**Background**

A university robotics lab teaches and studies how snakes move, with inspection and search work in mind. Its students need a tethered snake robot with a camera in its head that they can build, drive and mend themselves. The lab builds three a year for its own courses.

**Goals**

- Ten powered joints, the number that the lab's gait software drives, each turning through at least 160 degrees.
- Three bending planes with at least three joints in each. Two of the planes must stand at right angles, for the existing gait programs.
- Sidewinding with one full wave in 3 s or less.
- Raise the camera 130 mm above the floor, looking level, and hold it anywhere on the way up, with an extra 10 g sensor on the head.
- Rest in a coil with the power off.
- Cost at most 300 euros in bought parts and material, without power supply and computer.

**Constraints**

- Stretched out, at most 850 mm long, to fit the lab's test channel.
- At most 1.5 kg with controller and tether.
- Power comes from the lab's short-circuit-proof 6 V, 30 A supply, whose lead ends in an XT60 plug. In normal motion the joints may draw 54 W.
- The tail must be free to work 1 m from the controller. The camera plugs into a USB-A port of a computer beside the controller.
- One latching stop beside the operator must cut the power to all joints. Releasing it must not start them again.
- Dry indoor floors at room temperature, sessions of under an hour, always attended.
- The lab's workshop has a small lathe and mill, a laser cutter, a sheet-metal bench, resin and filament printers and an electronics bench. Online services supply machined, moulded, powder-printed and sheet parts and circuit boards; distributors supply motors, electronics and hardware.

# The design

**What one joint has to hold**

To look level from 130 mm, the snake stands its first two links upright on joint 3 and bends the head over at joint 1. The worst moment is on the way up, when everything ahead of joint 3 lies level. I allow 0.10 kg for the head with its motor and 0.092 kg for a link. At 66.3 mm between axes, the head's weight acts at about 163 mm, the links' at 81 and 15 mm and the 10 g sensor's at 210 mm. That makes 0.27 N m.

A metal-geared standard hobby servo stalls at 1 N m on 6 V. I take a third of that, 0.33 N m, as what it can hold for long. The plastic-geared kind of the same size stalls at about 0.4 N m, so a third is only 0.13. Quarter-scale servos are strong enough, but at some 150 g each, ten would use up the whole 1.5 kg. Serial-bus servos that report their angle cost 20 to 40 euros each, so ten would take 200 to 400 of the 300 euros. The hobby servo costs about 10, and I give up the feedback.

Speed is easy. A wave of 34 degrees amplitude in 2.4 s peaks at 34 × 2π / 2.4 = 89 degrees per second. The servo turns at 350 unloaded, and at about 255 against 0.27 N m.

**Three bending planes from two kinds of link**

If every link rolls the next axis by 90 degrees, there are only two planes. Rolls of 60 degrees give three, but none at right angles. Rolls of 45 degrees give four planes, and ten joints can't put three in each of a square pair.

So I repeat 90, 45, 45. The axes then lie at 0, 90 and 135 degrees, with four, three and three joints. The price is two kinds of segment: four square ones, of which the last is the tail, and six skew ones.

**The hinge on the servo's own axis**

A separate hinge worked by a pushrod would lie beyond the servo. With 54.5 mm of ears and two fork ends of 15.5 mm radius, each link would be 85.5 mm long and the snake about 930 mm. That breaks the 850 mm limit.

Instead the servo's output is the hinge. Each segment has a fork in front and a cradle behind. The pitch follows: 35.5 mm to the back of the fork's web, 0.3 mm of fit and 30.5 mm of servo case to the next axis make 66.3 mm. The far ear reaches into the web, so it adds no length.

A cross horn drives one cheek. Its arms lie in a pocket, so the flanks carry the torque and the M3 screw only holds the horn on. At stall, each of four arms pushes with 1000 / (4 × 11.8) = 21 N at its crush rib, which also takes out the play.

The other cheek turns on an 8 mm pin opposite the output. A neighbour's stall torque loads it with 1000 / 49 = 20 N. Even where the ramp leaves the bore its shortest land, about 0.9 mm, that is 2.8 MPa at slow speed. Ball bearings would add ten bought parts for nothing.

**Getting a closed fork over a fixed pin**

From pin end to spline top the servo measures 54.4 mm, and the fork's gap is 43.5 mm. Pushed on squarely, the fork would have to open by 10.9 mm. A bolted-on cheek would solve that, with screws and a seam in every joint.

I put the fork on at a slant instead. The bore has an 18 degree ramp, and a 6.5 mm channel in the horn's cheek lets the spline in between two arms of the pocket. I estimate that the fork then opens by about 1.2 mm, to be tested on the first print. The wire window helps, as it leaves the pin's cheek standing on two 6 mm strips. The pin is split, and its lips snap through the bore.

The 6 mm cheek is a stack: 2.4 mm of channel, 1.2 mm of floor and 2.4 mm of pocket. The stall torque bends the full 6 × 31 mm section to only 1 MPa. The stress of springing the fork open, with the cuts for horn and wires, must still be worked out before release.

**Clamping the servo by its case screws**

Screws in the ears would be hard to reach beside the web. Instead a printed base plate replaces the servo's bottom cover and carries the pin. Four M2 × 30 screws pull it against the gear case, with the cradle caught between plate and ears. Crush ribs standing 0.2 mm into the servo take up the printer's scatter. The wall ribs lie 32 mm apart and see 31 N at stall.

**Filament for thirty segments a year**

At three robots a year no mould pays. Bent aluminium brackets would need extra pieces for the 45 degree roll, the pocket and the ribs. Powder printing by a service would cost 15 to 25 euros a segment, half the budget or more. PLA on the lab's own filament printers costs little and is stiff.

Its layers must lie along whatever bends. The segments therefore print on their sides, with layers along the cheeks, and the base plate on its long edge, with layers along the pin's prongs. PLA softens at about 60 °C, which matters beside a stalled servo.

**A head round the camera**

A bought USB webcam board sits on four posts in a 47 mm cup. Two screws through its wall hold the cup on a mount that carries the first servo. A keyed spigot with a 45 degree seat centres it and fixes the camera's angle. A glued cup would have to be broken open to change the camera, which students should be able to do themselves. The cable leaves through a slot that its small plug passes and its tie doesn't, so a tug never reaches the board.

**Fourteen wires for ten joints**

The servo fills its cradle, so the wires run outside: through each fork's window, along the next cradle's wall and under its nose, with loops for slack. A driver board in each link would thin the bundle, but adds ten boards. Ten signal wires and two bus pairs make a bundle of 8.4 mm, and the window is 19 mm wide.

Ten moving servos draw 9 A, which is 54 W. I split them over two 1 mm² buses of 4.5 A, each with a 7.5 A fuse. The 1.5 m tether then loses 3 × 0.0175 × 4.5 = 0.24 V; one pair for all would lose twice that. The tether is tied to the tail's wall and to a saddle on the controller's tray.

**One button that stops everything**

The tray holds a control board with a bought microcontroller module, a 30 A relay and the XT60 inlet. The latching button breaks the relay's coil current, so its contact never carries the 9 A. The module senses the stop and keeps the relay off until it is started anew. The button sits in a hood of the same tray, with a foot beyond its middle, so that a push there doesn't tip the tray.

**Order of assembly, and repair**

Each servo is pressed into its cradle, then plate and screws go on. With the servos centred, the forks go on from the head back, each followed by its horn and screw. In the resting coil joints 3 and 5 bend by 112 and 98 degrees, so their horns sit off centre by about 22 and 8 degrees; 25 teeth and four arms allow steps of 3.6. The camera is screwed in, its cable tied and the cup screwed on. The wires come last. To open a joint, take off the horn and pinch the pin's lips.

**Check against the brief**

- Ten joints, three planes: met, with four, three and three joints; two planes are square.
- Turn of 160 degrees: met, 180 at every joint. In the coil, some joints must wait until their neighbours straighten.
- Wave in 3 s: the speed is there, at 2.4 s; the crawl itself is to be tested.
- Camera at 130 mm: height met, 132.6 + 20.5 = 153 mm, as the upright link stands on its nose. The microphone's side of the camera then points sideways, so the computer may have to turn the picture. Holding is to be tested, since 0.33 N m is my estimate. Lifting one link more, level, takes about 0.47 N m, for moments only.
- Resting coil: joints 3 and 5 lie at the very end of their travel. Steps of 3.6 degrees can leave them short, so each horn must take the next step beyond 22 and 8; this and the coil's steadiness are to be tested.
- Length: met, 77 + 10 × 66.3 + 20.5 = 761 mm of 850.
- Mass: estimated at 1.1 kg plus 0.13 kg of tether; to be weighed.
- Supply and 54 W: plug met; the draw is to be tested.
- Sessions of up to an hour: not shown. Each servo takes 5.4 W, mostly turned to heat. How warm its cradle gets has to be worked out and measured; near 60 °C, the PLA must give way to a more heat-resistant filament.
- 1 m from the controller: met, with 1.5 m of tether; with the body stretched out, the 2 m camera cord has about 0.2 m to spare.
- Stop: planned in the circuit, to be proved on the first board. The relay and its driver aren't drawn in the model yet, and staying off after release depends on the module's software, which has to be written. There are no brakes, so a raised head sinks.
- Cost: not costed; all parts must be priced against the 300 euros before release. Hobby servos, home-printed PLA and plain bores serve it.

One stalled servo draws 2.5 A, trips no fuse and can soften its cradle, burn a hand or smoulder, so the operator must stop it. Protection against that is missed. Before release, each servo must get its own overcurrent protection, which the model lacks. Its kind and its place in the wiring have to be worked out: it must pass the 2.5 × 0.47 = 1.2 A of a joint that lifts one link more, and trip at the 2.5 × 5.5 / 6 = 2.3 A that a stalled servo draws where only 5.5 V arrive. A test must show that it trips at stall before the PLA softens.

A weak spot I accept: no joint angle returns to the controller. Still open: some wire loops stand more than 60 mm from the body's middle and can catch. They must be drawn in or covered.

design.py (build123d, millimetres) builds the pieces and their assembly, and ends with product, the parts list, where each made piece names the folder of its shop programs. Its other words: bodies: what moves as one, the first standing still; joins: how the copies of a body hold; joints: a tree, each at 0 in the pose drawn; cables: drawn only; order: each copy with the way it comes from, and how far; show: about six seconds of the product at work; in_place: wound, tied or threaded where it sits; yearly: how many are made in a year; spec: the ratings, loads, sizes and flows of such a product; drives: what moves each axis; tools: tool points with their payload. Part 1 of 2:

FILE: design.py
"""A tethered, printed snake robot with ten hobby servos and a camera in its head."""
import functools
import math

from build123d import *


# The chain. A segment's origin lies on its fork's axis: x toward the tail, z toward the horn.
PITCH = 66.3  # axis to axis
SQUARE, SKEW = 90, 45  # roll from a segment's fork to its servo
ROLLS = {k: SQUARE if k % 3 == 1 else SKEW for k in range(1, 11)}
SERVO_TURN = 180
BENDS = {1: 47, 2: 47, 3: -112, 4: -43, 5: 98, 6: 1, 7: -1, 8: 55, 9: 6, 10: -2}
HORN_SET = {3: -22, 5: 8}  # these two horns sit off centre on their splines
STILL, STILL_HEIGHT, STILL_HEADING, STILL_PITCH, STILL_ROLL = 5, 31, 69.4, 0.5, -10.2  # the segment that lies in the middle

# Fork
FORK_W = 31
HORN_CHEEK_IN, HORN_CHEEK_OUT = 21.5, 27.5
PIN_CHEEK_IN, PIN_CHEEK_OUT = -22, -27
CHEEK_EDGE_R = 2.6
WEB_FRONT = 27
WEB_BACK = 35.5
ROOT_R = 11  # square segment: the cheeks curve into the web
INSIDE_R = 1
THIN_WEB_BACK = 31.5  # skew segment: the web is thin on the pin's side
STEP_Z = 8  # and thick from here to the horn's cheek
BEVEL_FROM, BEVEL_DROP = 25, 5.5
WINDOW_W, WINDOW_TOP = 19, -13  # way for the wires
BORE_D = 8.4
HUB_HOLE_D = 9
# The pin goes into its bore at a slant, and the fork is sprung over the servo as that swings upright. ENTRY is the side that it comes from, between two arms of the horn.
ENTRY, ENTRY_TILT, BORE_LAND = 225, 18, 1.4  # a ramp in the bore
FORK_TIP_AT, FORK_TIP_ANGLE = 9.5, 35  # it swings about a line on the cheek's outer face
CHANNEL_W, CHANNEL_TOP = 6.5, 23.9  # way for the spline
BOSS_D, BOSS_H = 13, 1.1  # thrust face, half a ring, 0.3 over the servo's collar
LEAD_IN = 0.4
CRUSH, RIB_H = 0.2, 0.8  # a crush rib stands into what it grips by the printer's scatter

# Servo, MG996R class. Its frame lies on the output's axis, midway between the cheeks.
SERVO_L, SERVO_W, SERVO_AXIS = 40.7, 19.7, 10.2
SERVO_MID = SERVO_AXIS - SERVO_L / 2
SERVO_FLOOR, SERVO_SEAM, SERVO_TOP = -14.5, 5.5, 18.5
SERVO_CORNER_R = 1
OUTPUT_FOOT, OUTPUT_GEAR_D, OUTPUT_GEAR_T = 12, 15.8, 3.6
EAR_Z, EAR_T, EAR_L, EAR_W, EAR_HOLE_D = 8.5, 2.5, 54.5, 18.6, 4.4
EAR_HOLES = [(SERVO_MID + x, y) for x in (-49.5 / 2, 49.5 / 2) for y in (-5, 5)]
CASE_SCREWS = [(SERVO_MID + x, y) for x in (-35.6 / 2, 35.6 / 2) for y in (-7.4, 7.4)]
CASE_SCREW_D, CASE_SCREW_L, CASE_THREAD_TOP = 2, 30, 13
COLLAR_D, COLLAR_TOP = 13, 20.1
SPLINE_D, SPLINE_ROOT_D, SPLINE_TEETH, SPLINE_FOOT, SPLINE_TOP = 5.9, 5.3, 25, 20.4, 23.9
HORN_SCREW_D, HORN_SCREW_L, HORN_THREAD_L = 3, 6, 6
LEAD_Z, WIRE_D = -13, 1.3
EAR_RIB_W, EAR_RIB_H, COVER_SLOPE = 1.6, 2.5, 4
LABEL_X, LABEL_L, LABEL_W, LABEL_SINK = -19.6, 11.6, 16.4, 0.2

# Cross horn and its pocket
HORN_REACH, HORN_VALLEY, HORN_TIP_W, HORN_T = 15.2, 4.7, 4.6, 2
ARM_TAPER = (HORN_VALLEY - HORN_TIP_W / 2) / (HORN_REACH - HORN_VALLEY)
HORN_HUB_D, HORN_SEAT, HORN_FACE = 8.6, 25.4, 27.1
HORN_HOLES, HORN_HOLE_D = (7.6, 10.6, 13.6), 1.4
HORN_RING_R, HORN_RING_SLOTS, HORN_SLOT_L, HORN_SLOT_W = 4.7, 8, 2.2, 0.7
POCKET_REACH, POCKET_PLAY = 17.5, 0.2
POCKET_RIB_AT, POCKET_RIB_L = 11.8, 1.6  # a crush rib on each flank
POCKET_FLOOR = HORN_FACE - HORN_T

# Cradle, in the servo's frame
FIT = 0.3  # round the servo
CRADLE_FLOOR, CRADLE_TOP = -FORK_W / 2, 17
WALL_FOOT, WALL_CROWN, WALL_RIM = 12, 13.6, 11.5  # half widths
FOOT_BEVEL = 0.8  # of each wall: the flat that a skew segment is printed on
CRADLE_START = THIN_WEB_BACK - PITCH
WALL_END_TOP, WALL_END = 7.5, 11
NOSE_X, NOSE_HALF_W, NOSE_R, CHIN_R = 20.5, 11.2, 4, 12
NOSE_TAPER_START, NOSE_TAPER_END = 8, 15
EAR_PILOT_D, THROUGH = 2.8, 40
HEAD_PILOT_L = 10  # the head's ear holes are blind
SEAT_Z = EAR_Z - FIT  # the ears lie on crush ribs, so that the gear case always closes and the cradle is still squeezed
SEAT_RIBS, SEAT_RIB_Y, SEAT_RIB_L = (-34.2, 14.6), 8, 2
WALL_RIBS, END_RIB_Y, WALL_RIB_TOP = (-26, 6), 4, -2  # along the case: they take the servo's torque without play
# Where the far ear lies under a roof, the servo goes in whole: that ear first, at a slant, then it swings down about TIP_AT.
TIP_AT, TIP_ANGLE, TIP_SLIDE = (-38, 5), 27, 12
EAR_SLOT_Z = -9
ROOF = [(-40.5, 11.6), (-36.4, 15), (-34.2, 22.2), (-31, 24)]
LEAD_NOTCH_W = 5

# Base plate, in place of the servo's bottom cover, and its split pin
PLATE_L, PLATE_W, PLATE_FACE, PLATE_CORNER_R, PLATE_EDGE = 42.7, 22.4, -21.3, 1.5, 0.8
PLATE_RECESS = 2.5  # room for the motor's tags and the servo's board
SCREW_SINK_D, SCREW_SINK = 4.4, 1.8
PIN_D, PIN_END = 8, -30.5
TAB_W, TAB_END = 4.4, 12.6  # it enters the lead's notch, so the plate goes on one way only
TAPPING_D, TAPPING_PILOT_D, PUSH_FIT = 2.2, 1.8, 0.2
LIP_D, LIP_W, LIP_GAP, LIP_LEAD = 9.1, 3.5, 0.4, 1
SLOT_W, SLOT_MOUTH_L = 2.2, 1.2
WAIST_W, WAIST_Z, SLOT_ROOT_W = 4.6, -26.5, 1.2  # inside the bore the slot widens, then tapers: the prongs bend evenly and are thickest at the root
DISH_D, DISH_DEPTH, PIN_ROOT_R = 15, 2.8, 1  # the prongs rise from a dish under the cheek, which makes them long enough to snap

# Head, in the first servo's frame
HEAD_D, HEAD_WALL = 47, 2.4
HEAD_BACK, HEAD_SEAM, HEAD_FRONT = -33, -37, -77
HEAD_BACK_R, HEAD_FRONT_R = 1.2, 1
SPIGOT_L, SEAT, KEY_W, KEY_H = 8, 1.8, 3, 1.5  # the cup is screwed on a keyed spigot with a 45 degree seat
CUP_SCREW_X, CUP_SCREW_TURNS, CUP_SCREW_SINK, CUP_SINK_D = -42, (-60, 120), 1.2, 4.6  # clear of the servo's ear and the camera's cable
LENS_D, MIC_D, MIC_Z = 8.6, 2.4, 8.7
CAMERA_CABLE_D, CAMERA_CABLE_AT = 3.4, (-16.2, 2)
CAMERA_SLOT_W, CAMERA_SLOT_L = 4.2, 8.4  # passes the cable's small plug, but not its tie
TIE_W, TIE_T, TIE_HEAD = 2.5, 1.1, 4.4
CAMERA_W, CAMERA_T, CAMERA_DEPTH, CAMERA_HOLES = 28, 1.2, 13, 22
POST_D, POST_PILOT_L, CAMERA_SCREW_L = 5.4, 7, 6.5
CAMERA_SOCKET, CAMERA_SOCKET_H = (9, 2), 4.6

# Plugs, and the camera's cable
PLUG_L, PLUG_W, PLUG_T, PLUG_KEY = 14, 7.8, 2.7, 0.8
HEADER_PITCH, HEADER_PIN, HEADER_PIN_L = 2.54, 0.64, 6
TAP_L, TAP_T, TAP_OFFSET = 10, 6.6, 1.2
SHROUD_L, SHROUD_WALL, SHROUD_PLAY = 8, 0.7, 0.1
HOOK_W, HOOK_L, HOOK_BARB = 3, 16, 0.4
POD_ROWS = [(-22, 11, 9), (-15, 17, 11.5), (-3, 21, 13), (10, 19.5, 12.5), (22, 13, 9.5), (29, 7, 6.5)]  # along, wide, high
BOOT_D, BOOT_L, BOOT_RIBS = 7, 7, [(-22.4, 9.2), (-25.2, 8.8), (-28, 8.2)]  # along, across
WHEEL_AT, WHEEL_D, WHEEL_T, WHEEL_NOTCHES = (-2, 4.5), 15, 3.5, 24
POD_H = max(h for _, _, h in POD_ROWS)
USB_GRIP_H = 8

# The tether: fourteen wires, tied to the tail's wall just before the nose, and to a saddle of the controller's tray
BUNDLE_D = 8.4
TAIL_TIE_X, TAIL_BUNDLE_AT = 8.2, (-17.1, -10)
SADDLE_AT, SADDLE_W, SADDLE_END, SADDLE_TOP, SADDLE_BAR = (18, 62), 8, 6, 0.8, 3

# Control board at the tether's end
BOARD_L, BOARD_W, BOARD_T, BOARD_R = 112, 76, 1.6, 3
BOARD_HOLES, BOARD_HOLE_D = [(x, y) for x in (-52, 52) for y in (-34, 34)], 3.2
MODULE_AT, MODULE_ROWS, MODULE_PINS = (-32, -9), 25.4, 15
MODULE_STRIP_H = 2.5
MODULE_PARTS = [(0, 12, 18, 25.5, 0.8), (0, 9, 16, 17.5, 3.1), (0, -24, 7.6, 5.6, 2.8), (-7.5, -23, 3, 4, 2), (7.5, -23, 3, 4, 2),
                (4, -14, 5, 5, 1), (-5, -9, 6.5, 3.5, 1.6)]  # radio, its can, USB socket, two buttons, bridge, regulator
SIGNAL_AT, STOP_PLUG_AT, SIGNAL_PITCH, SIGNAL_H = (-7, -7.75), (0, -33), 2.5, 9.8
TERMINALS_AT, TERMINAL_PITCH = {"front": (19, 31), "rear": (33, 31)}, 5.08
TERMINAL_DEPTH, TERMINAL_H, TERMINAL_WIRE_Z = 11.2, 18, 5
SUPPLY_AT, SUPPLY_PLUG_L, SUPPLY_PLUG_H, SUPPLY_POLES, SUPPLY_HOLE_D = (36.4, -27), 16.4, 8, 7.2, 2.7  # XT60

# Its tray, in the board's frame, with a hood for the stop button
TRAY_WALL, TRAY_PLAY, STANDOFF = 2, 0.5, 5
TRAY_BOSS_D, TRAY_PROPS = 7, [(-12, 24), (0, -16), (26, 35), (22, -34)]
BOARD_SCREW_D, BOARD_SCREW_L, BOARD_PILOT_D = 2.9, 6.5, 2.3
STOP_AT, HOOD_W, HOOD_TOP = (0, -56), 34, 38
FOOT_H, FEET = 3, [*BOARD_HOLES, (STOP_AT[0], STOP_AT[1] - 10)]

# Stop button, 16 mm, twist release; z = 0 is the panel's front
STOP_D, STOP_HOLE_D, STOP_THREAD_L, STOP_COLLAR_D, STOP_COLLAR_H = 16, 16.2, 9.5, 20, 5
STOP_HEAD_D, STOP_HEAD_H, STOP_STEM_D, STOP_RISE, STOP_TRAVEL = 30, 14, 13.1, 27, 4
STOP_NUT_H, STOP_COUPLING_H, STOP_DEEP = 4, 6, 28
STOP_BLOCK_W, STOP_BLOCK_L, STOP_TAB_PITCH, STOP_TAB_L = 8.8, 17.8, 13.3, 6

ON_Z = (Align.CENTER, Align.CENTER, Align.MIN)
UNDER_Z = (Align.CENTER, Align.CENTER, Align.MAX)


def servo_frame(roll):
    """Where a segment holds its servo."""
    return Location((PITCH, 0, 0), (roll, 0, 0))


def star(reach, play=0.0):
    """Four tapered arms; a pocket's run on to round tips."""
    root, tip = HORN_VALLEY + play, HORN_VALLEY + play - ARM_TAPER * (reach - HORN_VALLEY)
    with BuildSketch() as outline:
        with PolarLocations(0, 4):
            Polygon((0, 0), (HORN_VALLEY, -root), (reach, -tip), (reach, tip), (HORN_VALLEY, root), align=None)
        Rectangle(2 * root, 2 * root)
        if play:
            with PolarLocations(reach, 4):
                Circle(tip)
        else:
            fillet([v for v in outline.vertices() if math.hypot(v.X, v.Y) > reach], 1)
    return outline.sketch


def spline(play=0.0):
    """The standard servo output: 25 teeth, 5.9 across."""
    corners = [Vector((SPLINE_ROOT_D if k % 2 else SPLINE_D) / 2 + play, 0).rotate(Axis.Z, k * 180 / SPLINE_TEETH) for k in range(2 * SPLINE_TEETH)]
    with BuildSketch() as outline:
        Polygon(*corners, align=None)
    return outline.sketch


def crush_rib(length):
    """A sharp ridge along z: its crest is the axis and points to +y, its foot is sunk in a wall, and its upper end is a lead-in."""
    with BuildPart() as rib:
        with BuildSketch():
            Polygon((0, 0), (-RIB_H, -RIB_H), (RIB_H, -RIB_H), align=None)
        extrude(amount=length + RIB_H)
        with BuildSketch(Plane.YZ):
            Polygon((0, length), (0, length + RIB_H), (-RIB_H, length + RIB_H), align=None)
        extrude(amount=RIB_H, both=True, mode=Mode.SUBTRACT)
    return rib.part


def fork_blank():
    """The round-ended block that both cheeks and the web are cut from."""
    with BuildPart() as blank:
        with BuildSketch(Plane.XY.offset(PIN_CHEEK_OUT)):
            Circle(FORK_W / 2)
            Rectangle(WEB_BACK, FORK_W, align=(Align.MIN, Align.CENTER))
        extrude(amount=HORN_CHEEK_OUT - PIN_CHEEK_OUT)
    return blank.part


@functools.cache
def fork_room():
    """What is taken out of a fork: gap (less the thrust boss), wire window, pin bore, horn pocket (less its ribs) and the ways in for pin and spline."""
    with BuildPart() as room:
        with BuildSketch(Plane.XZ) as gap:
            with Locations((WEB_FRONT, PIN_CHEEK_IN)):
                Rectangle(WEB_FRONT + FORK_W, HORN_CHEEK_IN - PIN_CHEEK_IN, align=(Align.MAX, Align.MIN))
            fillet(gap.vertices().group_by(Axis.X)[-1], INSIDE_R)
        extrude(amount=FORK_W, both=True)
        with BuildSketch(Plane.XZ.rotated((0, 0, ENTRY + 90))):
            Polygon((0, HORN_CHEEK_IN), (0, HORN_CHEEK_IN - BOSS_H), (BOSS_D / 2, HORN_CHEEK_IN - BOSS_H), (BOSS_D / 2 + BOSS_H, HORN_CHEEK_IN), align=None)
        revolve(axis=Axis.Z, revolution_arc=180, mode=Mode.SUBTRACT)
        with BuildSketch(Plane.YZ.offset(WEB_FRONT - INSIDE_R)):
            with Locations((0, WINDOW_TOP)):
                Rectangle(WINDOW_W, WINDOW_TOP - PIN_CHEEK_IN, align=(Align.CENTER, Align.MAX))
        extrude(amount=2 * INSIDE_R)
        with BuildSketch(Plane.YZ.offset(WEB_FRONT)):
            with Locations((0, WINDOW_TOP)):
                Rectangle(WINDOW_W, WINDOW_TOP - PIN_CHEEK_OUT + 1, align=(Align.CENTER, Align.MAX))
        extrude(amount=WEB_BACK - WEB_FRONT + 1)
        with BuildSketch(Plane.XZ):
            bore, hub = BORE_D / 2, HUB_HOLE_D / 2
            Polygon((0, PIN_CHEEK_OUT), (bore + LEAD_IN, PIN_CHEEK_OUT), (bore, PIN_CHEEK_OUT + LEAD_IN), (bore, PIN_CHEEK_IN - LEAD_IN), (bore + LEAD_IN, PIN_CHEEK_IN),
                    (hub, 0), (hub, POCKET_FLOOR - LEAD_IN), (hub + LEAD_IN, POCKET_FLOOR), (0, POCKET_FLOOR), align=None)
        revolve(axis=Axis.Z)
        with Locations(Pos(0, 0, PIN_CHEEK_OUT + LEAD_IN + BORE_LAND) * Rot(0, 0, ENTRY) * Rot(0, ENTRY_TILT, 0)):
            Cylinder(bore - 0.05, PIN_D, align=ON_Z)
        extrude(Plane.XY.offset(POCKET_FLOOR) * star(POCKET_REACH, POCKET_PLAY), amount=HORN_T + 1, dir=(0, 0, 1))
        crest = HORN_VALLEY - ARM_TAPER * (POCKET_RIB_AT - HORN_VALLEY) - CRUSH
        with PolarLocations(0, 4):
            with Locations(Pos(POCKET_RIB_AT, -crest, POCKET_FLOOR), Pos(POCKET_RIB_AT, crest, POCKET_FLOOR) * Rot(0, 0, 180)):
                add(crush_rib(POCKET_RIB_L), mode=Mode.SUBTRACT)
        with BuildSketch(Plane.XY.offset(CHANNEL_TOP).rotated((0, 0, ENTRY))):
            Rectangle(FORK_W, CHANNEL_W, align=(Align.MIN, Align.CENTER))
            with Locations((FORK_W / 2, 0)):  # its mouth flares
                RegularPolygon(CHANNEL_W / 2 + 1.2, 4)
        extrude(amount=COLLAR_TOP - CHANNEL_TOP)
    return room.part


@functools.cache
def cradle():
    """Two thin, crowned walls and a rounded nose that carries the servo's near ear."""
    with BuildPart() as block:
        with BuildSketch(Plane.YZ.offset(CRADLE_START)):
            with BuildLine():
                for way in (-1, 1):
                    ThreePointArc((way * WALL_FOOT, CRADLE_FLOOR), (way * WALL_CROWN, 0), (way * WALL_RIM, CRADLE_TOP))
                Line((-WALL_FOOT, CRADLE_FLOOR), (WALL_FOOT, CRADLE_FLOOR))
                Line((-WALL_RIM, CRADLE_TOP), (WALL_RIM, CRADLE_TOP))
            make_face()
            with PolarLocations((WALL_FOOT - CRADLE_FLOOR - FOOT_BEVEL) / math.sqrt(2), 2, -90 - SKEW, 4 * SKEW):
                Rectangle(WALL_FOOT, WALL_FOOT, align=(Align.MIN, Align.CENTER), mode=Mode.SUBTRACT)
        extrude(amount=NOSE_X - CRADLE_START, dir=(1, 0, 0))
        with BuildSketch() as plan:
            side = [(CRADLE_START, WALL_CROWN + 0.5), (NOSE_TAPER_START, WALL_CROWN + 0.5), (NOSE_TAPER_END, NOSE_HALF_W), (NOSE_X, NOSE_HALF_W)]
            Polygon(*[(x, -y) for x, y in side], *side[::-1], align=None)
            fillet(plan.vertices().group_by(Axis.X)[-1], NOSE_R)
        extrude(amount=FORK_W, both=True, mode=Mode.INTERSECT)
        with BuildSketch(Plane.XZ) as profile:
            Polygon((CRADLE_START, CRADLE_FLOOR), (NOSE_X, CRADLE_FLOOR), (NOSE_X, SEAT_Z), (WALL_END, SEAT_Z),
                    (WALL_END_TOP, CRADLE_TOP), (CRADLE_START, CRADLE_TOP), align=None)
            fillet(profile.vertices().group_by(Axis.X)[-1].sort_by(Axis.Y)[0], CHIN_R)
        extrude(amount=FORK_W, both=True, mode=Mode.INTERSECT)
    return block.part


@functools.cache
def servo_room(roofed, pilot_length=THROUGH):
    """What is taken out of a cradle: the case's window, the ears' seats and holes, the lead's notch and, under a roof, the room in which the servo swings in."""
    half, far, near = SERVO_W / 2 + FIT, SERVO_MID - SERVO_L / 2 - FIT, SERVO_AXIS + FIT
    with BuildPart() as room:
        with Locations((SERVO_MID, 0, 0)):
            Box(near - far, 2 * half, 2 * FORK_W)
        for z, way in ((CRADLE_FLOOR, 1), (CRADLE_TOP, -1)):  # lead-ins for the plate and the case
            with BuildSketch(Plane.XY.offset(z)):
                with Locations((SERVO_MID, 0)):
                    Rectangle(near - far + 2 * FIT * (way > 0), 2 * (half + FIT))
            extrude(amount=2 * FIT * way, taper=45)
        with BuildSketch(Plane.XY.offset(SEAT_Z)):
            with Locations((SERVO_MID, 0)):
                Rectangle(EAR_L, 2 * half, align=(Align.MIN, Align.CENTER))
                if not roofed:
                    Rectangle(PITCH + SERVO_MID - WEB_FRONT + 1, 2 * half, align=(Align.MAX, Align.CENTER))
        extrude(amount=FORK_W / 2)
        if roofed:
            with BuildSketch(Plane.XZ):
                Polygon((SERVO_MID, SEAT_Z), (SERVO_MID, ROOF[-1][1]), *ROOF[::-1], (ROOF[0][0], SEAT_Z), align=None)
                Polygon((far, TIP_AT[1]), (far, SEAT_Z), (far - 1, SEAT_Z), align=None)
                with Locations(TIP_AT):  # the arc of the case's near lower edge
                    swing_r = math.dist(TIP_AT, (SERVO_AXIS, SERVO_FLOOR)) + FIT / 2
                    with BuildSketch(mode=Mode.PRIVATE) as sweep:
                        Circle(swing_r)
                        with Locations((SERVO_MID - TIP_AT[0], SERVO_FLOOR - TIP_AT[1])):
                            Rectangle(SERVO_L, EAR_Z - SERVO_FLOOR, align=(Align.MIN, Align.MIN), mode=Mode.INTERSECT)
                    add(sweep.sketch)
            extrude(amount=half, both=True)
            with Locations(*[(x, y, SEAT_Z) for x, y in EAR_HOLES if x > 0]):  # that arc meets the near ear holes: slots leave no feather edge
                Box(EAR_HOLE_D, EAR_PILOT_D, SEAT_Z - EAR_SLOT_Z, align=(Align.MAX, Align.CENTER, Align.MAX))
        with BuildSketch(Plane.XY.offset(EAR_Z)):
            with Locations(*EAR_HOLES):
                Circle(EAR_PILOT_D / 2)
        extrude(amount=-pilot_length)
        with BuildSketch(Plane.YZ):
            with Locations((0, CRADLE_FLOOR)):
                RectangleRounded(LEAD_NOTCH_W, 2 * (LEAD_Z + WIRE_D - CRADLE_FLOOR), 1)
        extrude(amount=NOSE_X)
    return room.part


@functools.cache
def servo_ribs(roofed):
    """Crush ribs: two on each wall, two under each ear and, where the servo goes straight in, two at each end."""
    with BuildPart() as ribs:
        if not roofed:
            with Locations(*[Pos(SERVO_MID, y, SERVO_FLOOR + FIT) * Rot(0, 0, turn) * Pos(0, CRUSH - SERVO_L / 2) for y in (-END_RIB_Y, END_RIB_Y) for turn in (-90, 90)]):
                add(crush_rib(WALL_RIB_TOP - SERVO_FLOOR))
        with Locations(*[Pos(x, 0, SERVO_FLOOR + FIT) * Rot(0, 0, turn) * Pos(0, CRUSH - SERVO_W / 2) for x in WALL_RIBS for turn in (0, 180)]):
            add(crush_rib(WALL_RIB_TOP - SERVO_FLOOR))
        with Locations(*[Pos(x, y, EAR_Z + CRUSH) * Rot(90, 90, 0) for x in SEAT_RIBS for y in (-SEAT_RIB_Y, SEAT_RIB_Y)]):
            add(crush_rib(SEAT_RIB_L))
    return ribs.part


def make_square_segment():
    """Fork and cradle at right angles, the web open over the far ear; without a servo it is the tail."""
    with BuildPart() as segment:
        add(fork_blank())
        fillet(segment.edges().filter_by(Axis.Y).group_by(Axis.X)[-1], ROOT_R)
        fillet([e for e in segment.edges() if e.geom_type == GeomType.CIRCLE and e.center().X < 0], CHEEK_EDGE_R)
        add(fork_room(), mode=Mode.SUBTRACT)
        with Locations(servo_frame(SQUARE)):
            add(cradle())
            add(servo_room(False), mode=Mode.SUBTRACT)
            add(servo_ribs(False))
    return segment.part


def make_skew_segment():
    """Fork and cradle at 45 degrees."""
    with BuildPart() as segment:
        add(fork_blank())
        fillet([e for e in segment.edges() if e.geom_type == GeomType.CIRCLE], CHEEK_EDGE_R)
        with BuildSketch(Plane.XZ):
            with Locations((THIN_WEB_BACK, STEP_Z)):
                Rectangle(FORK_W, 2 * FORK_W, align=(Align.MIN, Align.MAX))
            Polygon((BEVEL_FROM, HORN_CHEEK_OUT), (WEB_BACK, HORN_CHEEK_OUT - BEVEL_DROP), (WEB_BACK, HORN_CHEEK_OUT), align=None)
        extrude(amount=FORK_W, both=True, mode=Mode.SUBTRACT)
        add(fork_room(), mode=Mode.SUBTRACT)
        with Locations(servo_frame(SKEW)):
            add(cradle())
            add(servo_room(True), mode=Mode.SUBTRACT)
            add(servo_ribs(True))
    return segment.part


def cup_screw_places(radius):
    """Where the cup's two screws cross that radius, in the first servo's frame; z points outward."""
    return [Pos(CUP_SCREW_X, 0, 0) * Rot(turn, 0, 0) * Pos(0, 0, radius) for turn in CUP_SCREW_TURNS]


def make_head_mount():
    """The head's back plate, with the first servo's cradle."""
    inner = HEAD_D / 2 - HEAD_WALL
    with BuildPart() as mount:
        with BuildSketch():
            spigot, end = inner - PUSH_FIT / 2, HEAD_SEAM - SPIGOT_L
            Polygon((end, 0), (HEAD_BACK, 0), (HEAD_BACK, HEAD_D / 2), (HEAD_SEAM, HEAD_D / 2), (HEAD_SEAM, spigot + SEAT), (HEAD_SEAM - SEAT, spigot),
                    (end + LEAD_IN, spigot), (end, spigot - LEAD_IN), align=None)
        revolve(axis=Axis.X)
        fillet(mount.edges().group_by(Axis.X)[-1], HEAD_BACK_R)
        with BuildSketch(Plane.YZ.offset(end)):
            with Locations((0, -inner)):
                Rectangle(KEY_W + 2 * PUSH_FIT, 2 * (KEY_H + PUSH_FIT))
        extrude(amount=SPIGOT_L - SEAT, mode=Mode.SUBTRACT)
        add(cradle())
        add(servo_room(True, HEAD_PILOT_L), mode=Mode.SUBTRACT)
        add(servo_ribs(True))
        with BuildSketch(Plane.YZ.offset(HEAD_BACK)):  # way for the camera's cable
            with Locations(CAMERA_CABLE_AT):
                RectangleRounded(CAMERA_SLOT_W, CAMERA_SLOT_L, 1)
        extrude(amount=end - HEAD_BACK, mode=Mode.SUBTRACT)
        with Locations(*cup_screw_places(spigot)):
            CounterSinkHole(TAPPING_PILOT_D / 2, TAPPING_PILOT_D / 2 + FIT, POST_PILOT_L, 90)
    return mount.part


def make_head_cup():
    """Its origin is the middle of the front face, z points backward and y toward the microphone."""
    outer, inner, seam = HEAD_D / 2, HEAD_D / 2 - HEAD_WALL, HEAD_SEAM - HEAD_FRONT
    with BuildPart() as cup:
        with BuildSketch(Plane.XZ) as profile:
            hole = LENS_D / 2 + 0.2
            Polygon((hole, 0), (outer, 0), (outer, seam), (inner + SEAT, seam), (inner, seam - SEAT),
                    (inner, HEAD_WALL), (hole + LEAD_IN, HEAD_WALL), (hole, HEAD_WALL - LEAD_IN), align=None)
            fillet(profile.vertices().group_by(Axis.Y)[0].sort_by(Axis.X)[-1], HEAD_FRONT_R)
        revolve(axis=Axis.Z)
        with BuildSketch(Plane.XY.offset(HEAD_WALL)):  # key
            with Locations((0, -inner)):
                Rectangle(KEY_W, 2 * KEY_H)
        extrude(amount=seam - SEAT - FIT - HEAD_WALL)
        with BuildSketch(Plane.XY.offset(HEAD_WALL)):  # posts for the camera
            with GridLocations(CAMERA_HOLES, CAMERA_HOLES, 2, 2):
                Circle(POST_D / 2)
        extrude(amount=CAMERA_DEPTH - HEAD_WALL)
        with Locations((0, 0, CAMERA_DEPTH)):
            with GridLocations(CAMERA_HOLES, CAMERA_HOLES, 2, 2):
                CounterSinkHole(TAPPING_PILOT_D / 2, TAPPING_PILOT_D / 2 + FIT, POST_PILOT_L, 90)
        with Locations((0, MIC_Z, HEAD_WALL)):
            Hole(MIC_D / 2, HEAD_WALL)
        with Locations(*[Plane.YZ.offset(HEAD_FRONT).location.inverse() * place for place in cup_screw_places(outer)]):
            CounterBoreHole(TAPPING_D / 2 + 0.1, CUP_SINK_D / 2, CUP_SCREW_SINK, HEAD_WALL + 1)
    return cup.part


def make_base_plate():
    """Closes the servo and carries the split pin, whose lips snap through the cheek; the cradle is caught between its rim and the servo's ears."""
    r, lip, root = PIN_D / 2, PIN_CHEEK_OUT - LIP_GAP, PLATE_FACE + DISH_DEPTH
    with BuildPart() as plate:
        with BuildSketch(Plane.XZ):
            Polygon((0, PIN_END), (r, PIN_END), (LIP_D / 2, PIN_END + LIP_LEAD), (LIP_D / 2, PIN_END + LIP_LEAD + LEAD_IN), (r, lip), (0, lip), align=None)
        revolve(axis=Axis.Z)
        Box(2 * LIP_D, LIP_W, -4 * PIN_END, mode=Mode.INTERSECT)
        with BuildSketch(Plane.XZ):
            Polygon((0, PIN_END), (r - LEAD_IN, PIN_END), (r, PIN_END + LIP_LEAD), (r, PLATE_FACE), (0, PLATE_FACE), align=None)
        revolve(axis=Axis.Z)
        with BuildSketch(Plane.XY.offset(PLATE_FACE)):
            with Locations((SERVO_MID, 0)):
                RectangleRounded(PLATE_L, PLATE_W, PLATE_CORNER_R)
        extrude(amount=CRADLE_FLOOR - PLATE_FACE)
        chamfer(plate.faces().filter_by(Plane.XY).sort_by(SortBy.AREA)[-2].outer_wire().edges(), PLATE_EDGE)
        with BuildSketch(Plane.XZ) as dish:
            Polygon((r, PLATE_FACE), (DISH_D / 2, PLATE_FACE), (r + PIN_ROOT_R + 0.1, root), (r, root), align=None)
            fillet(dish.vertices().group_by(Axis.Y)[-1].sort_by(Axis.X)[0], PIN_ROOT_R)
        revolve(axis=Axis.Z, mode=Mode.SUBTRACT)
        with BuildSketch(Plane.XZ) as slot:
            side = [(SLOT_W / 2, PIN_END), (SLOT_W / 2, PIN_END + SLOT_MOUTH_L), (WAIST_W / 2, WAIST_Z), (SLOT_ROOT_W / 2, root - 0.1)]
            Polygon(*side, *[(-x, z) for x, z in side[::-1]], align=None)
            fillet(slot.vertices().group_by(Axis.Y)[-1], SLOT_ROOT_W / 2)
            fillet(slot.vertices().filter_by_position(Axis.Y, WAIST_Z - 0.1, WAIST_Z + 0.1), WAIST_W / 2)
        extrude(amount=r + PIN_ROOT_R, both=True, mode=Mode.SUBTRACT)
        with BuildSketch(Plane.XY.offset(CRADLE_FLOOR)):  # pilot in the cradle's window
            with Locations((SERVO_MID, 0)):
                RectangleRounded(SERVO_L + FIT, SERVO_W + FIT, SERVO_CORNER_R)
        extrude(amount=SERVO_FLOOR - CRADLE_FLOOR)
        chamfer(plate.edges().group_by(Axis.Z)[-1], PUSH_FIT)
        with Locations((SERVO_AXIS - 1, 0, SERVO_FLOOR)):
            Box(TAB_END - SERVO_AXIS + 1, TAB_W, PLATE_RECESS, align=(Align.MIN, Align.CENTER, Align.MAX))
        with BuildSketch(Plane.XY.offset(SERVO_FLOOR)):
            with Locations((SERVO_MID - 6, 0)):
                RectangleRounded(18, SERVO_W - 4, 2)
        extrude(amount=-PLATE_RECESS, mode=Mode.SUBTRACT)
        with Locations(Plane.XY.offset(PLATE_FACE).rotated((180, 0, 0))):
            with Locations(*CASE_SCREWS):
                CounterBoreHole(CASE_SCREW_D / 2 + 0.2, SCREW_SINK_D / 2, SCREW_SINK)
    return plate.part


def make_servo_body():
    """The servo's case with its gears, motor and board inside; only its bottom cover is off."""
    far = SERVO_MID - SERVO_L / 2
    with BuildPart() as body:
        with BuildSketch(Plane.XY.offset(SERVO_FLOOR)):
            with Locations((SERVO_MID, 0)):
                RectangleRounded(SERVO_L, SERVO_W, SERVO_CORNER_R)
        extrude(amount=SERVO_TOP - SERVO_FLOOR)
        chamfer(body.edges().group_by(Axis.Z)[-1], 0.5)
        with BuildSketch(Plane.XZ):  # the far end slopes down to its ear
            Polygon((far, SERVO_TOP - COVER_SLOPE), (far + COVER_SLOPE, SERVO_TOP), (far, SERVO_TOP), align=None)
        extrude(amount=SERVO_W, both=True, mode=Mode.SUBTRACT)
        with BuildSketch(Plane.XY.offset(EAR_Z)):
            with Locations((SERVO_MID, 0)):
                RectangleRounded(EAR_L, EAR_W, 1.6)
            with Locations(*EAR_HOLES):
                Circle(EAR_HOLE_D / 2, mode=Mode.SUBTRACT)
            with Locations(*[(x + math.copysign(2, x), y) for x, y in EAR_HOLES]):
                Rectangle(4, 2.6, mode=Mode.SUBTRACT)
        extrude(amount=EAR_T)
        with BuildSketch(Plane.XZ):  # a rib on each ear
            with Locations((SERVO_MID, EAR_Z + EAR_T)):
                Polygon((1 - EAR_L / 2, 0), (EAR_L / 2 - 1, 0), (SERVO_L / 2, EAR_RIB_H), (-SERVO_L / 2, EAR_RIB_H), align=None)
        extrude(amount=EAR_RIB_W / 2, both=True)
        with BuildSketch(Plane.XY.offset(SERVO_TOP)):
            Circle(COLLAR_D / 2)
            with Locations((-8, 0)):
                Circle(5)
        extrude(amount=COLLAR_TOP - SERVO_TOP)
        with BuildSketch(Plane.XY.offset(SERVO_TOP)):  # the label's recess
            with Locations((LABEL_X, 0)):
                RectangleRounded(LABEL_L, LABEL_W, 0.6)
        extrude(amount=-LABEL_SINK, mode=Mode.SUBTRACT)
        with Locations((0, 0, COLLAR_TOP)):
            Hole(SPLINE_D / 2 + 0.05, COLLAR_TOP - OUTPUT_FOOT)
        with Locations((0, 0, OUTPUT_FOOT - 0.05)):
            Cylinder(OUTPUT_GEAR_D / 2 + 0.2, OUTPUT_GEAR_T + 0.1, align=ON_Z, mode=Mode.SUBTRACT)
        with Locations(*[(x, y, SERVO_FLOOR) for x, y in CASE_SCREWS]):  # the screws pass the middle case and bite in the gear cover
            Cylinder(CASE_SCREW_D / 2 + 0.1, SERVO_SEAM - SERVO_FLOOR, align=ON_Z, mode=Mode.SUBTRACT)
            Cylinder(CASE_SCREW_D / 2, CASE_THREAD_TOP - SERVO_FLOOR, align=ON_Z, mode=Mode.SUBTRACT)
        with Locations((SERVO_AXIS, 0, LEAD_Z)):  # where the lead comes out
            Box(3, 3 * WIRE_D + 0.6, WIRE_D + 0.6, mode=Mode.SUBTRACT)
    return body.part


def make_servo_output():
    """The splined shaft, in the servo's own bearings."""
    with BuildPart() as output:
        with Locations((0, 0, OUTPUT_FOOT)):
            Cylinder(SPLINE_D / 2, SPLINE_FOOT - OUTPUT_FOOT, align=ON_Z)
            Cylinder(OUTPUT_GEAR_D / 2, OUTPUT_GEAR_T, align=ON_Z)  # its gear
        extrude(Plane.XY.offset(SPLINE_FOOT) * spline(), amount=SPLINE_TOP - SPLINE_FOOT, dir=(0, 0, 1))
        with Locations((0, 0, SPLINE_TOP)):
            Hole(HORN_SCREW_D / 2, HORN_THREAD_L)
    return output.part


def make_horn():
    with BuildPart() as horn:
        extrude(Plane.XY.offset(POCKET_FLOOR) * star(HORN_REACH), amount=HORN_T, dir=(0, 0, 1))
        with Locations((0, 0, POCKET_FLOOR)):
            Cylinder(HORN_HUB_D / 2, POCKET_FLOOR - SPLINE_FOOT - 0.2, align=UNDER_Z)
        extrude(Plane.XY.offset(SPLINE_FOOT) * spline(0.02), amount=SPLINE_TOP - SPLINE_FOOT, dir=(0, 0, 1), mode=Mode.SUBTRACT)
        with Locations((0, 0, HORN_FACE)):
            CounterBoreHole(HORN_SCREW_D / 2 + 0.1, 3.3, HORN_FACE - HORN_SEAT)
            for radius in HORN_HOLES:
                with PolarLocations(radius, 4):
                    Hole(HORN_HOLE_D / 2)
            with PolarLocations(HORN_RING_R, HORN_RING_SLOTS):  # the ring of pockets round the hub
                Box(HORN_SLOT_W, HORN_SLOT_L, HORN_T, mode=Mode.SUBTRACT)
    return horn.part


def pan_screw(d, length, head_d, head_h, pointed=False):
    """A cross-recessed pan head screw: the head bears on z = 0."""
    tip = (0.2, 0.8 * d) if pointed else (0.38 * d, 0.12 * d)
    with BuildPart() as screw:
        with BuildSketch(Plane.XZ) as profile:
            Polygon((0, -length), (tip[0], -length), (d / 2, tip[1] - length), (d / 2, 0), (head_d / 2, 0), (head_d / 2, head_h), (0, head_h), align=None)
            fillet(profile.vertices().group_by(Axis.Y)[-1].sort_by(Axis.X)[-1], 0.55 * head_h)
        revolve(axis=Axis.Z)
        with BuildSketch(Plane.XY.offset(head_h)):
            Rectangle(0.5 * head_d, 0.12 * head_d)
            Rectangle(0.12 * head_d, 0.5 * head_d)
        extrude(amount=-0.6 * head_h, mode=Mode.SUBTRACT)
    return screw.part


def make_case_screw():
    return pan_screw(CASE_SCREW_D, CASE_SCREW_L, 4, 1.6)


def make_horn_screw():
    return pan_screw(HORN_SCREW_D, HORN_SCREW_L, 5.6, 2.4)


def make_camera_board():
    """A square webcam board with sensor, microphone and socket, in the head cup's frame."""
    with BuildPart() as board:
        with BuildSketch(Plane.XY.offset(CAMERA_DEPTH)):
            RectangleRounded(CAMERA_W, CAMERA_W, 2)
            with GridLocations(CAMERA_HOLES, CAMERA_HOLES, 2, 2):
                Circle(1.2, mode=Mode.SUBTRACT)
        extrude(amount=CAMERA_T)
        with Locations((0, MIC_Z + 1.5, CAMERA_DEPTH)):
            Cylinder(2, 2.5, align=UNDER_Z)
        with Locations((0, 0, CAMERA_DEPTH + CAMERA_T)):
            Box(7, 7, 1, align=ON_Z)
            with Locations(CAMERA_SOCKET):
                Box(4, 8, CAMERA_SOCKET_H, align=ON_Z)
    return board.part


def make_camera_lens():
    """Holder and barrel; the barrel's nose fills the hole in the face."""
    with BuildPart() as lens:
        with BuildSketch(Plane.XZ):
            Polygon((0, 1.2), (1.3, 1.2), (2.2, 0.3), (LENS_D / 2, 0.3), (LENS_D / 2, HEAD_WALL + 0.5), (6, HEAD_WALL + 0.5), (6, 7), (7, 7), (7, CAMERA_DEPTH), (0, CAMERA_DEPTH), align=None)
        revolve(axis=Axis.Z)
    return lens.part


def make_camera_screw():
    return pan_screw(TAPPING_D, CAMERA_SCREW_L, 4.2, 1.8, pointed=True)


def make_cable_tie():
    """Drawn tight on the camera's cable inside the head, and cut short: it takes the pull on the cable."""
    with BuildPart() as tie:
        Cylinder(CAMERA_CABLE_D / 2 + TIE_T, TIE_W)
        with Locations((CAMERA_CABLE_D / 2, 0, 0)):
            Box(TIE_HEAD, TIE_HEAD, TIE_HEAD, align=(Align.MIN, Align.CENTER, Align.CENTER))
        Hole(CAMERA_CABLE_D / 2)
    return tie.part


def tie_round(bar, bundle_at, head_at):
    """A cable tie, drawn tight round the tether and a bar of that section."""
    with BuildPart() as tie:
        with BuildSketch(mode=Mode.PRIVATE) as held:
            Polygon(*bar, align=None)
            with Locations(bundle_at):
                Circle(BUNDLE_D / 2)
            make_hull()
        with BuildSketch():
            offset(held.sketch, TIE_T)
        extrude(amount=TIE_W / 2, both=True)
        with Locations(head_at):
            Box(TIE_HEAD, TIE_HEAD, TIE_HEAD)
        extrude(held.sketch, amount=TIE_HEAD, both=True, mode=Mode.SUBTRACT)
    return tie.part


def make_tail_tie():
    """Round the tail's wall, whose section this is; a pull on the tether draws its head against the nose."""
    inside = -SERVO_W / 2 - FIT
    wall = [(inside, CRADLE_FLOOR), (inside, CRADLE_TOP), (-WALL_RIM, CRADLE_TOP), (-WALL_FOOT, CRADLE_FLOOR)]
    return tie_round(wall, TAIL_BUNDLE_AT, (inside + TIE_HEAD / 2, TIE_HEAD / 2))


def make_tray_tie():
    bar = [(-SADDLE_W / 2, 0), (-SADDLE_W / 2, -SADDLE_BAR), (SADDLE_W / 2, -SADDLE_BAR), (SADDLE_W / 2, 0)]
    return tie_round(bar, (0, BUNDLE_D / 2), (0, BUNDLE_D + TIE_HEAD / 2))


def plug_section(grown=0.0):
    """The JR plug's outline, keyed by two bevels."""
    with BuildSketch() as section:
        Rectangle(PLUG_T + 2 * grown, PLUG_W + 2 * grown)
        chamfer(section.vertices().group_by(Axis.X)[0], PLUG_KEY + grown / 2)
    return Plane.YZ * section.sketch


def make_servo_plug():
    """Three-way servo plug, 2.54 pitch; it mates at x = 0."""
    with BuildPart() as plug:
        extrude(plug_section(), amount=PLUG_L, dir=(-1, 0, 0))
        with BuildSketch(Plane.YZ):
            with GridLocations(1, HEADER_PITCH, 1, 3):
                Rectangle(HEADER_PIN - 0.04, HEADER_PIN)  # the contacts pinch the pins
        extrude(amount=-HEADER_PIN_L - 0.5, mode=Mode.SUBTRACT)
    return plug.part


def make_bus_tap():
    """A JR socket: its shroud covers the pins and takes the plug one way only, and its hook catches behind the plug.
    The bus wires run past it unbroken; its tails are soldered to them and to a signal wire under a shrunk sleeve."""
    face, catch = PLUG_T / 2 + SHROUD_PLAY, -PLUG_L - SHROUD_PLAY
    with BuildPart() as tap:
        with BuildSketch(Plane.YZ):
            with Locations((-TAP_OFFSET, 0)):
                RectangleRounded(TAP_T, PLUG_W + 2 * SHROUD_WALL, 2)
        extrude(amount=TAP_L)
        fillet(tap.edges().group_by(Axis.X)[-1], 0.8)
        extrude(plug_section(SHROUD_PLAY + SHROUD_WALL), amount=SHROUD_L + SHROUD_WALL, dir=(-1, 0, 0))
        extrude(plug_section(SHROUD_PLAY + SHROUD_WALL), amount=SHROUD_WALL, dir=(1, 0, 0))
        extrude(plug_section(SHROUD_PLAY), amount=PLUG_L, dir=(-1, 0, 0), mode=Mode.SUBTRACT)
        with BuildSketch():
            tip = PLUG_T / 2 - HOOK_BARB
            Polygon((-SHROUD_L, face), (-SHROUD_L, face + SHROUD_WALL), (-HOOK_L, face + SHROUD_WALL), (-HOOK_L, face), (catch - 0.4, tip), (catch, tip), (catch, face), align=None)
        extrude(amount=HOOK_W / 2, both=True)
        with BuildSketch(Plane.YZ):
            with GridLocations(1, HEADER_PITCH, 1, 3):
                Rectangle(HEADER_PIN, HEADER_PIN)
        extrude(amount=-HEADER_PIN_L)
    return tap.part


def make_cable_pod():
    """The webcam's inline dimmer: a flat oval shell with a ribbed boot and a knurled thumb wheel."""
    with BuildPart() as pod:
        for x, w, h in POD_ROWS:
            with BuildSketch(Plane.YZ.offset(x)):
                Ellipse(w / 2, h / 2)
        loft()
        with Locations(Location((POD_ROWS[0][0], 0, 0), (0, -90, 0))):
            Cylinder(BOOT_D / 2, BOOT_L, align=ON_Z)
        for x, d in BOOT_RIBS:
            with Locations(Location((x, 0, 0), (0, 90, 0))):
                Cylinder(d / 2, 1.8)
        with BuildSketch():
            with Locations(WHEEL_AT):
                Circle(WHEEL_D / 2)
                with PolarLocations(WHEEL_D / 2, WHEEL_NOTCHES):
                    RegularPolygon(0.4, 4, mode=Mode.SUBTRACT)
        extrude(amount=WHEEL_T / 2, both=True)
    return pod.part


def make_usb_plug():
    """USB-A: a 12 x 4.5 shell on a moulded grip."""
    with BuildPart() as plug:
        Box(19, 16, USB_GRIP_H, align=(Align.MIN, Align.CENTER, Align.CENTER))
        fillet(plug.edges().filter_by(Axis.X), 2.4)
        with Locations(Location((-4.5, 0, 0), (0, 90, 0))):
            Cone(2.4, 3.2, 9)
        with BuildSketch(Plane.YZ.offset(19)):
            RectangleRounded(12, 4.5, 0.5)
            with Locations((0, 0.95)):
                Rectangle(11.4, 1.95, mode=Mode.SUBTRACT)
        extrude(amount=12)
    return plug.part


def make_control_board():
    with BuildPart() as board:
        with BuildSketch():
            RectangleRounded(BOARD_L, BOARD_W, BOARD_R)
            with Locations(*BOARD_HOLES):
                Circle(BOARD_HOLE_D / 2, mode=Mode.SUBTRACT)
            with Locations(SUPPLY_AT):
                with GridLocations(SUPPLY_POLES, 1, 2, 1):
                    Circle(SUPPLY_HOLE_D / 2, mode=Mode.SUBTRACT)
        extrude(amount=BOARD_T)
    return board.part


def make_board_tray():
    """Shuts in the board's underside, anchors the tether and carries the stop button."""
    long, wide, bottom = BOARD_L + 2 * TRAY_PLAY, BOARD_W + 2 * TRAY_PLAY, -STANDOFF - TRAY_WALL
    with BuildPart() as tray:
        with BuildSketch(Plane.XY.offset(bottom)):
            RectangleRounded(long + 2 * TRAY_WALL, wide + 2 * TRAY_WALL, BOARD_R + TRAY_PLAY + TRAY_WALL)
        extrude(amount=BOARD_T - FIT - bottom)
        with BuildSketch(Plane.XY.offset(-STANDOFF)):
            RectangleRounded(long, wide, BOARD_R + TRAY_PLAY)
        extrude(amount=2 * STANDOFF, mode=Mode.SUBTRACT)
        chamfer(tray.faces().sort_by(Axis.Z)[-1].inner_wires()[0].edges(), LEAD_IN)
        with Locations(*[(x, y, -STANDOFF) for x, y in BOARD_HOLES]):
            Cylinder(TRAY_BOSS_D / 2, STANDOFF, align=ON_Z)
        with Locations(*BOARD_HOLES):
            CounterSinkHole(BOARD_PILOT_D / 2, BOARD_PILOT_D / 2 + FIT, STANDOFF + 1, 90)
        with Locations(*[(x, y, -STANDOFF) for x, y in TRAY_PROPS]):  # under the plugs and terminals
            Cylinder(TRAY_WALL, STANDOFF, align=ON_Z)
        with BuildSketch(Plane.XY.offset(bottom)) as hood:  # open toward the board
            with Locations(STOP_AT):
                Rectangle(HOOD_W, 2 * (-STOP_AT[1] - wide / 2 - TRAY_WALL / 2))
            fillet(hood.vertices().group_by(Axis.Y)[0], BOARD_R)
        extrude(amount=HOOD_TOP - bottom)
        with Locations((STOP_AT[0], STOP_AT[1] + TRAY_WALL, -STANDOFF)):
            Box(HOOD_W - 2 * TRAY_WALL, 2 * (-STOP_AT[1] - wide / 2 - TRAY_WALL / 2), HOOD_TOP - TRAY_WALL + STANDOFF, align=ON_Z, mode=Mode.SUBTRACT)
        with Locations((STOP_AT[0], -(wide + TRAY_WALL) / 2, bottom)):  # the rim runs on across the hood's mouth
            Box(HOOD_W, TRAY_WALL, BOARD_T - FIT - LEAD_IN - bottom, align=ON_Z)
        with Locations((*STOP_AT, HOOD_TOP)):
            CounterSinkHole(STOP_HOLE_D / 2, STOP_HOLE_D / 2 + FIT, TRAY_WALL, 90)
        with BuildSketch(Plane.XY.offset(bottom)) as tongue:
            with Locations((SADDLE_AT[0], wide / 2)):
                Rectangle(3 * SADDLE_W, SADDLE_AT[1] + SADDLE_END + TRAY_WALL - wide / 2, align=(Align.CENTER, Align.MIN))
            fillet(tongue.vertices().group_by(Axis.Y)[-1], BOARD_R)
        extrude(amount=TRAY_WALL)
        with Locations((SADDLE_AT[0], (wide + TRAY_WALL) / 2, -STANDOFF)):  # the saddle runs out from the rim
            Box(SADDLE_W, SADDLE_AT[1] + SADDLE_END - (wide + TRAY_WALL) / 2, SADDLE_TOP + STANDOFF, align=(Align.CENTER, Align.MIN, Align.MIN))
        with Locations((*SADDLE_AT, -STANDOFF)):  # the tie passes under it
            Box(SADDLE_W, TIE_W + 1, SADDLE_TOP - SADDLE_BAR + STANDOFF, align=ON_Z, mode=Mode.SUBTRACT)
    return tray.part


def make_board_screw():
    return pan_screw(BOARD_SCREW_D, BOARD_SCREW_L, 5.6, 2.2, pointed=True)


def make_stop_body():
    with BuildPart() as body:
        Cylinder(STOP_COLLAR_D / 2, STOP_COLLAR_H, align=ON_Z)
        fillet(body.edges().group_by(Axis.Z)[-1], 1.2)
        Cylinder(STOP_D / 2, STOP_THREAD_L, align=UNDER_Z)
        with Locations((0, 0, STOP_COLLAR_H)):  # the head's stem slides here
            Hole(STOP_STEM_D / 2 + 0.15, STOP_TRAVEL + 1)
    return body.part


def make_stop_head():
    with BuildPart() as head:
        with Locations((0, 0, STOP_RISE)):
            Cylinder(STOP_HEAD_D / 2, STOP_HEAD_H, align=UNDER_Z)
        fillet(head.edges().group_by(Axis.Z)[-1], STOP_HEAD_H / 2)
        fillet(head.edges().group_by(Axis.Z)[0], 1.5)
        with Locations((0, 0, STOP_COLLAR_H - 0.8)):
            Cylinder(STOP_STEM_D / 2, STOP_HEAD_H, align=ON_Z)
    return head.part

def make_stop_nut():
    with BuildPart() as nut:
        with BuildSketch(Plane.XY.offset(-TRAY_WALL)):
            Circle(STOP_COLLAR_D / 2)
            with PolarLocations(STOP_COLLAR_D / 2, 12):
                Circle(1, mode=Mode.SUBTRACT)
            Circle(STOP_D / 2, mode=Mode.SUBTRACT)
        extrude(amount=-STOP_NUT_H)
    return nut.part


def make_stop_contacts():
    """It couples to the body's end; the block toward +y holds the contact, between its two solder tabs."""
    with BuildPart() as contacts:
        with BuildSketch(Plane.XY.offset(-STOP_THREAD_L)):
            RectangleRounded(STOP_COLLAR_D, STOP_COLLAR_D, 2)
        extrude(amount=-STOP_COUPLING_H)
        with BuildSketch(Plane.XY.offset(-STOP_DEEP)):
            with GridLocations(1, STOP_BLOCK_W, 1, 2):
                Rectangle(STOP_BLOCK_L, STOP_BLOCK_W - FIT)
        extrude(amount=STOP_DEEP - STOP_THREAD_L - STOP_COUPLING_H)
        with Locations((0, 0, -STOP_DEEP)):
            with GridLocations(STOP_TAB_PITCH, STOP_BLOCK_W, 2, 2):
                Box(0.5, 2.8, STOP_TAB_L, align=UNDER_Z)
    return contacts.part


def make_board_foot():
    with BuildPart() as foot:
        Cone(3.35, 4, FOOT_H, align=UNDER_Z)
    return foot.part


def make_esp32_module():
    """DevKit V1 on its two header strips, USB socket toward -y."""
    deck = MODULE_STRIP_H + 1.4
    with BuildPart() as module:
        with GridLocations(MODULE_ROWS, 1, 2, 1):
            Box(HEADER_PITCH, MODULE_PINS * HEADER_PITCH, MODULE_STRIP_H, align=ON_Z)
        with BuildSketch(Plane.XY.offset(MODULE_STRIP_H)):
            with Locations((0, -1)):
                RectangleRounded(28.5, 51.5, 2.5)
            with Locations((0, -1)):
                with GridLocations(23.5, 46.5, 2, 2):
                    Circle(1.4, mode=Mode.SUBTRACT)
        extrude(amount=deck - MODULE_STRIP_H)
        for x, y, w, long, high in MODULE_PARTS:
            with Locations((x, y, deck)):
                Box(w, long, high, align=ON_Z)
    return module.part


def xh_connector(ways):
    """JST XH: the header with its keyed plug pushed home."""
    long = (ways - 1) * SIGNAL_PITCH
    with BuildPart() as connector:
        Box(5.8, long + 4.9, 7, align=ON_Z)
        Box(4.2, long + 3.3, SIGNAL_H, align=ON_Z)
        with Locations((0, 0, SIGNAL_H)):
            with GridLocations(1, SIGNAL_PITCH, 1, ways):
                Box(1.9, 1.9, 2, mode=Mode.SUBTRACT)
    return connector.part


def make_signal_connector():
    return xh_connector(10)


def make_stop_connector():
    return xh_connector(2)


def make_terminal_block():
    """Two screw clamps; the wires enter from -y."""
    with BuildPart() as block:
        Box(2 * TERMINAL_PITCH, TERMINAL_DEPTH, TERMINAL_H, align=ON_Z)
        chamfer(block.edges().group_by(Axis.Z)[-1].filter_by(Axis.X), 2.5)
        with GridLocations(TERMINAL_PITCH, 1, 2, 1):
            with Locations((0, -TERMINAL_DEPTH / 2, TERMINAL_WIRE_Z)):
                Box(3.4, 4, 3.6, mode=Mode.SUBTRACT)
            with Locations((0, 0, TERMINAL_H)):
                Hole(1.9, 2)
                Box(3.6, 0.7, 5.6, mode=Mode.SUBTRACT)
    return block.part


def make_supply_plug():
    """XT60 for the board's edge, keyed by its two bevels; its legs stand at x = 0, and the outside supply plugs in at +x."""
    with BuildPart() as plug:
        with BuildSketch(Plane.YZ.offset(-2)) as section:
            Rectangle(15.6, SUPPLY_PLUG_H)
            chamfer(section.vertices().group_by(Axis.X)[-1], 2.5)
        extrude(amount=SUPPLY_PLUG_L + 2)
        with BuildSketch(Plane.YZ.offset(SUPPLY_PLUG_L)):
            offset(section.sketch_local, -0.8)
            with GridLocations(SUPPLY_POLES, 1, 2, 1):
                Circle(1.75, mode=Mode.SUBTRACT)
        extrude(amount=-8, mode=Mode.SUBTRACT)
    return plug.part


LINKS = ["head", *(f"link {k}" for k in range(1, 10)), "tail"]
forks = {STILL: Pos(0, 0, STILL_HEIGHT) * Rot(0, 0, STILL_HEADING) * Rot(0, STILL_PITCH, 0) * Rot(STILL_ROLL, 0, 0)}
for k in range(STILL, 10):
    forks[k + 1] = forks[k] * servo_frame(ROLLS[k]) * Rot(0, 0, BENDS[k + 1])
for k in range(STILL - 1, 0, -1):
    forks[k] = forks[k + 1] * Rot(0, 0, -BENDS[k + 1]) * servo_frame(ROLLS[k]).inverse()
cradles = {0: forks[1] * Rot(0, 0, -BENDS[1]), **{k: forks[k] * servo_frame(ROLLS[k]) for k in ROLLS}}
cup_frame = cradles[0] * Plane.YZ.offset(HEAD_FRONT).location
camera_screws = [cup_frame * place for place in (Pos(0, 0, CAMERA_DEPTH + CAMERA_T) * p for p in GridLocations(CAMERA_HOLES, CAMERA_HOLES, 2, 2))]
cup_screws = [cradles[0] * place for place in cup_screw_places(HEAD_D / 2 - CUP_SCREW_SINK)]
tie_frame = cradles[0] * Plane.YZ.offset(HEAD_SEAM - SPIGOT_L - TIE_HEAD / 2).location * Pos(*CAMERA_CABLE_AT)
tail_tie_frame = cradles[10] * Plane.YZ.offset(TAIL_TIE_X).location
board_frame = Pos(345, 100, FOOT_H + TRAY_WALL + STANDOFF) * Rot(0, 0, -10)
terminals = {bus: board_frame * Pos(*at, BOARD_T) * Rot(0, 0, 180) for bus, at in TERMINALS_AT.items()}
supply_frame = board_frame * Pos(*SUPPLY_AT, BOARD_T + SUPPLY_PLUG_H / 2) * Rot(0, 0, -90)
stop_frame = board_frame * Pos(*STOP_AT, HOOD_TOP)
tray_tie_frame = board_frame * Pos(*SADDLE_AT, SADDLE_TOP) * Rot(90, 0, 0)
pod_frame = Pos(-101, -21.5, POD_H / 2) * Rot(0, 0, -66)
usb_frame = Pos(-262, -150, USB_GRIP_H / 2)

# Each servo's plug lies beside the wall of the next cradle; the head's servo shares the second segment.
TAP_X, TAP_Y = {k: -5 if k < 10 else -9 for k in ROLLS}, -17
TAP_LINK = {k: max(k, 2) for k in ROLLS}
TAP_Z = {k: 2 if ROLLS[k] == SQUARE else -4 for k in ROLLS} | {1: 7, 2: -7, 10: -2}
taps = {k: cradles[TAP_LINK[k]] * Pos(TAP_X[k], TAP_Y, TAP_Z[k]) for k in ROLLS}


def spot(frame, *point):
    return (frame * Pos(*point)).position


def way(frame, *direction):
    return spot(frame, *direction) - frame.position


def station(link, frame, point, direction=None):
    """A place on a wire's route: the link that carries it, where it is, and its heading if that is fixed."""
    return LINKS[link], spot(frame, *point), direction and way(frame, *direction).normalized()


def along(link, points):
    return [station(link, cradles[link], p) for p in points]


def headings(route):
    """Each station's own heading, or else the mean of the legs that meet there."""
    legs = [(b[1] - a[1]).normalized() for a, b in zip(route, route[1:])]
    return [s[2] or (a + b).normalized() for s, a, b in zip(route, [legs[0], *legs], [*legs, legs[-1]])]


def cable(d, finish, route):
    return {"d": d, "finish": finish, "through": [[s[0], s[1], h] for s, h in zip(route, headings(route))]}


def coil(centre, radius, d, start, end):
    """Spare length, laid turn upon turn from one angle to another."""
    angles = range(start, end + (1 if end > start else -1), 45 if end > start else -45)
    return [station(STILL, Pos(*centre) * Rot(0, 0, a), (radius, 0, d / 2 + (d + FIT) * abs(a - start) / 360), (0, 1 if end > start else -1, 0)) for a in angles]


# The bundle: under the cradle's nose round each axis, through the fork's window, then along the next cradle's wall.
BUS_D, SIGNAL_D, SPLICE_Y = 2, 1.4, 3.2
POLES, POLE_COLOURS = {"plus": 1, "minus": -1}, {"plus": "#d8322a plastic", "minus": "black plastic"}
BUS_OF = {k: "front" if k <= 5 else "rear" for k in ROLLS}
FEEDS = (5, 10)  # the taps at which the two buses arrive from the controller
SWING_R, SWING_Z = 21.5, -17.5
WINDOW_Y = {SQUARE: 0, SKEW: -5.2}
LANES = {"lead": [(2.85, a) for a in (251, 279, 307)], ("front", "plus"): (3.2, 90), ("front", "minus"): (3.2, 130), ("rear", "plus"): (3.2, 170), ("rear", "minus"): (3.2, 210),
         "signal": [(0, 0), *((1.45, 60 * n) for n in range(6)), *((2.9, 30 * n - 10) for n in range(3))]}  # radius and angle in the bundle
# Along some walls the bundle stands out in a bow, which the next joint takes up at the end of its range; the last joint draws on the bight under the tail.
BOWS = {
    2: [],
    5: [(-25, -25, -5), (-22, -37, 6), (-9, -40, 7), (-2, -30, -4), (3, -22, -14)],
    6: [(-25, -17, -17), (-25, -15, -33), (-14, -15, -44), (-3, -19, -34), (2, -20.5, -22)],
    7: [(-24, -21, -7), (-20, -22, -23), (-9, -22, -29), (1, -21, -22)],
    8: [(-25, -20, -15), (-25, -25, -31), (-14, -29, -40), (-3, -26, -31), (2, -22, -21)],
    10: [(-26, -25, -8), (-26, -28, -26), (-17, -26, -37), (-6, -22, -31), (-3, -19, -17)],
}
NO_BOW = [(-20, -20, -13), (-3, -19.5, -15)]
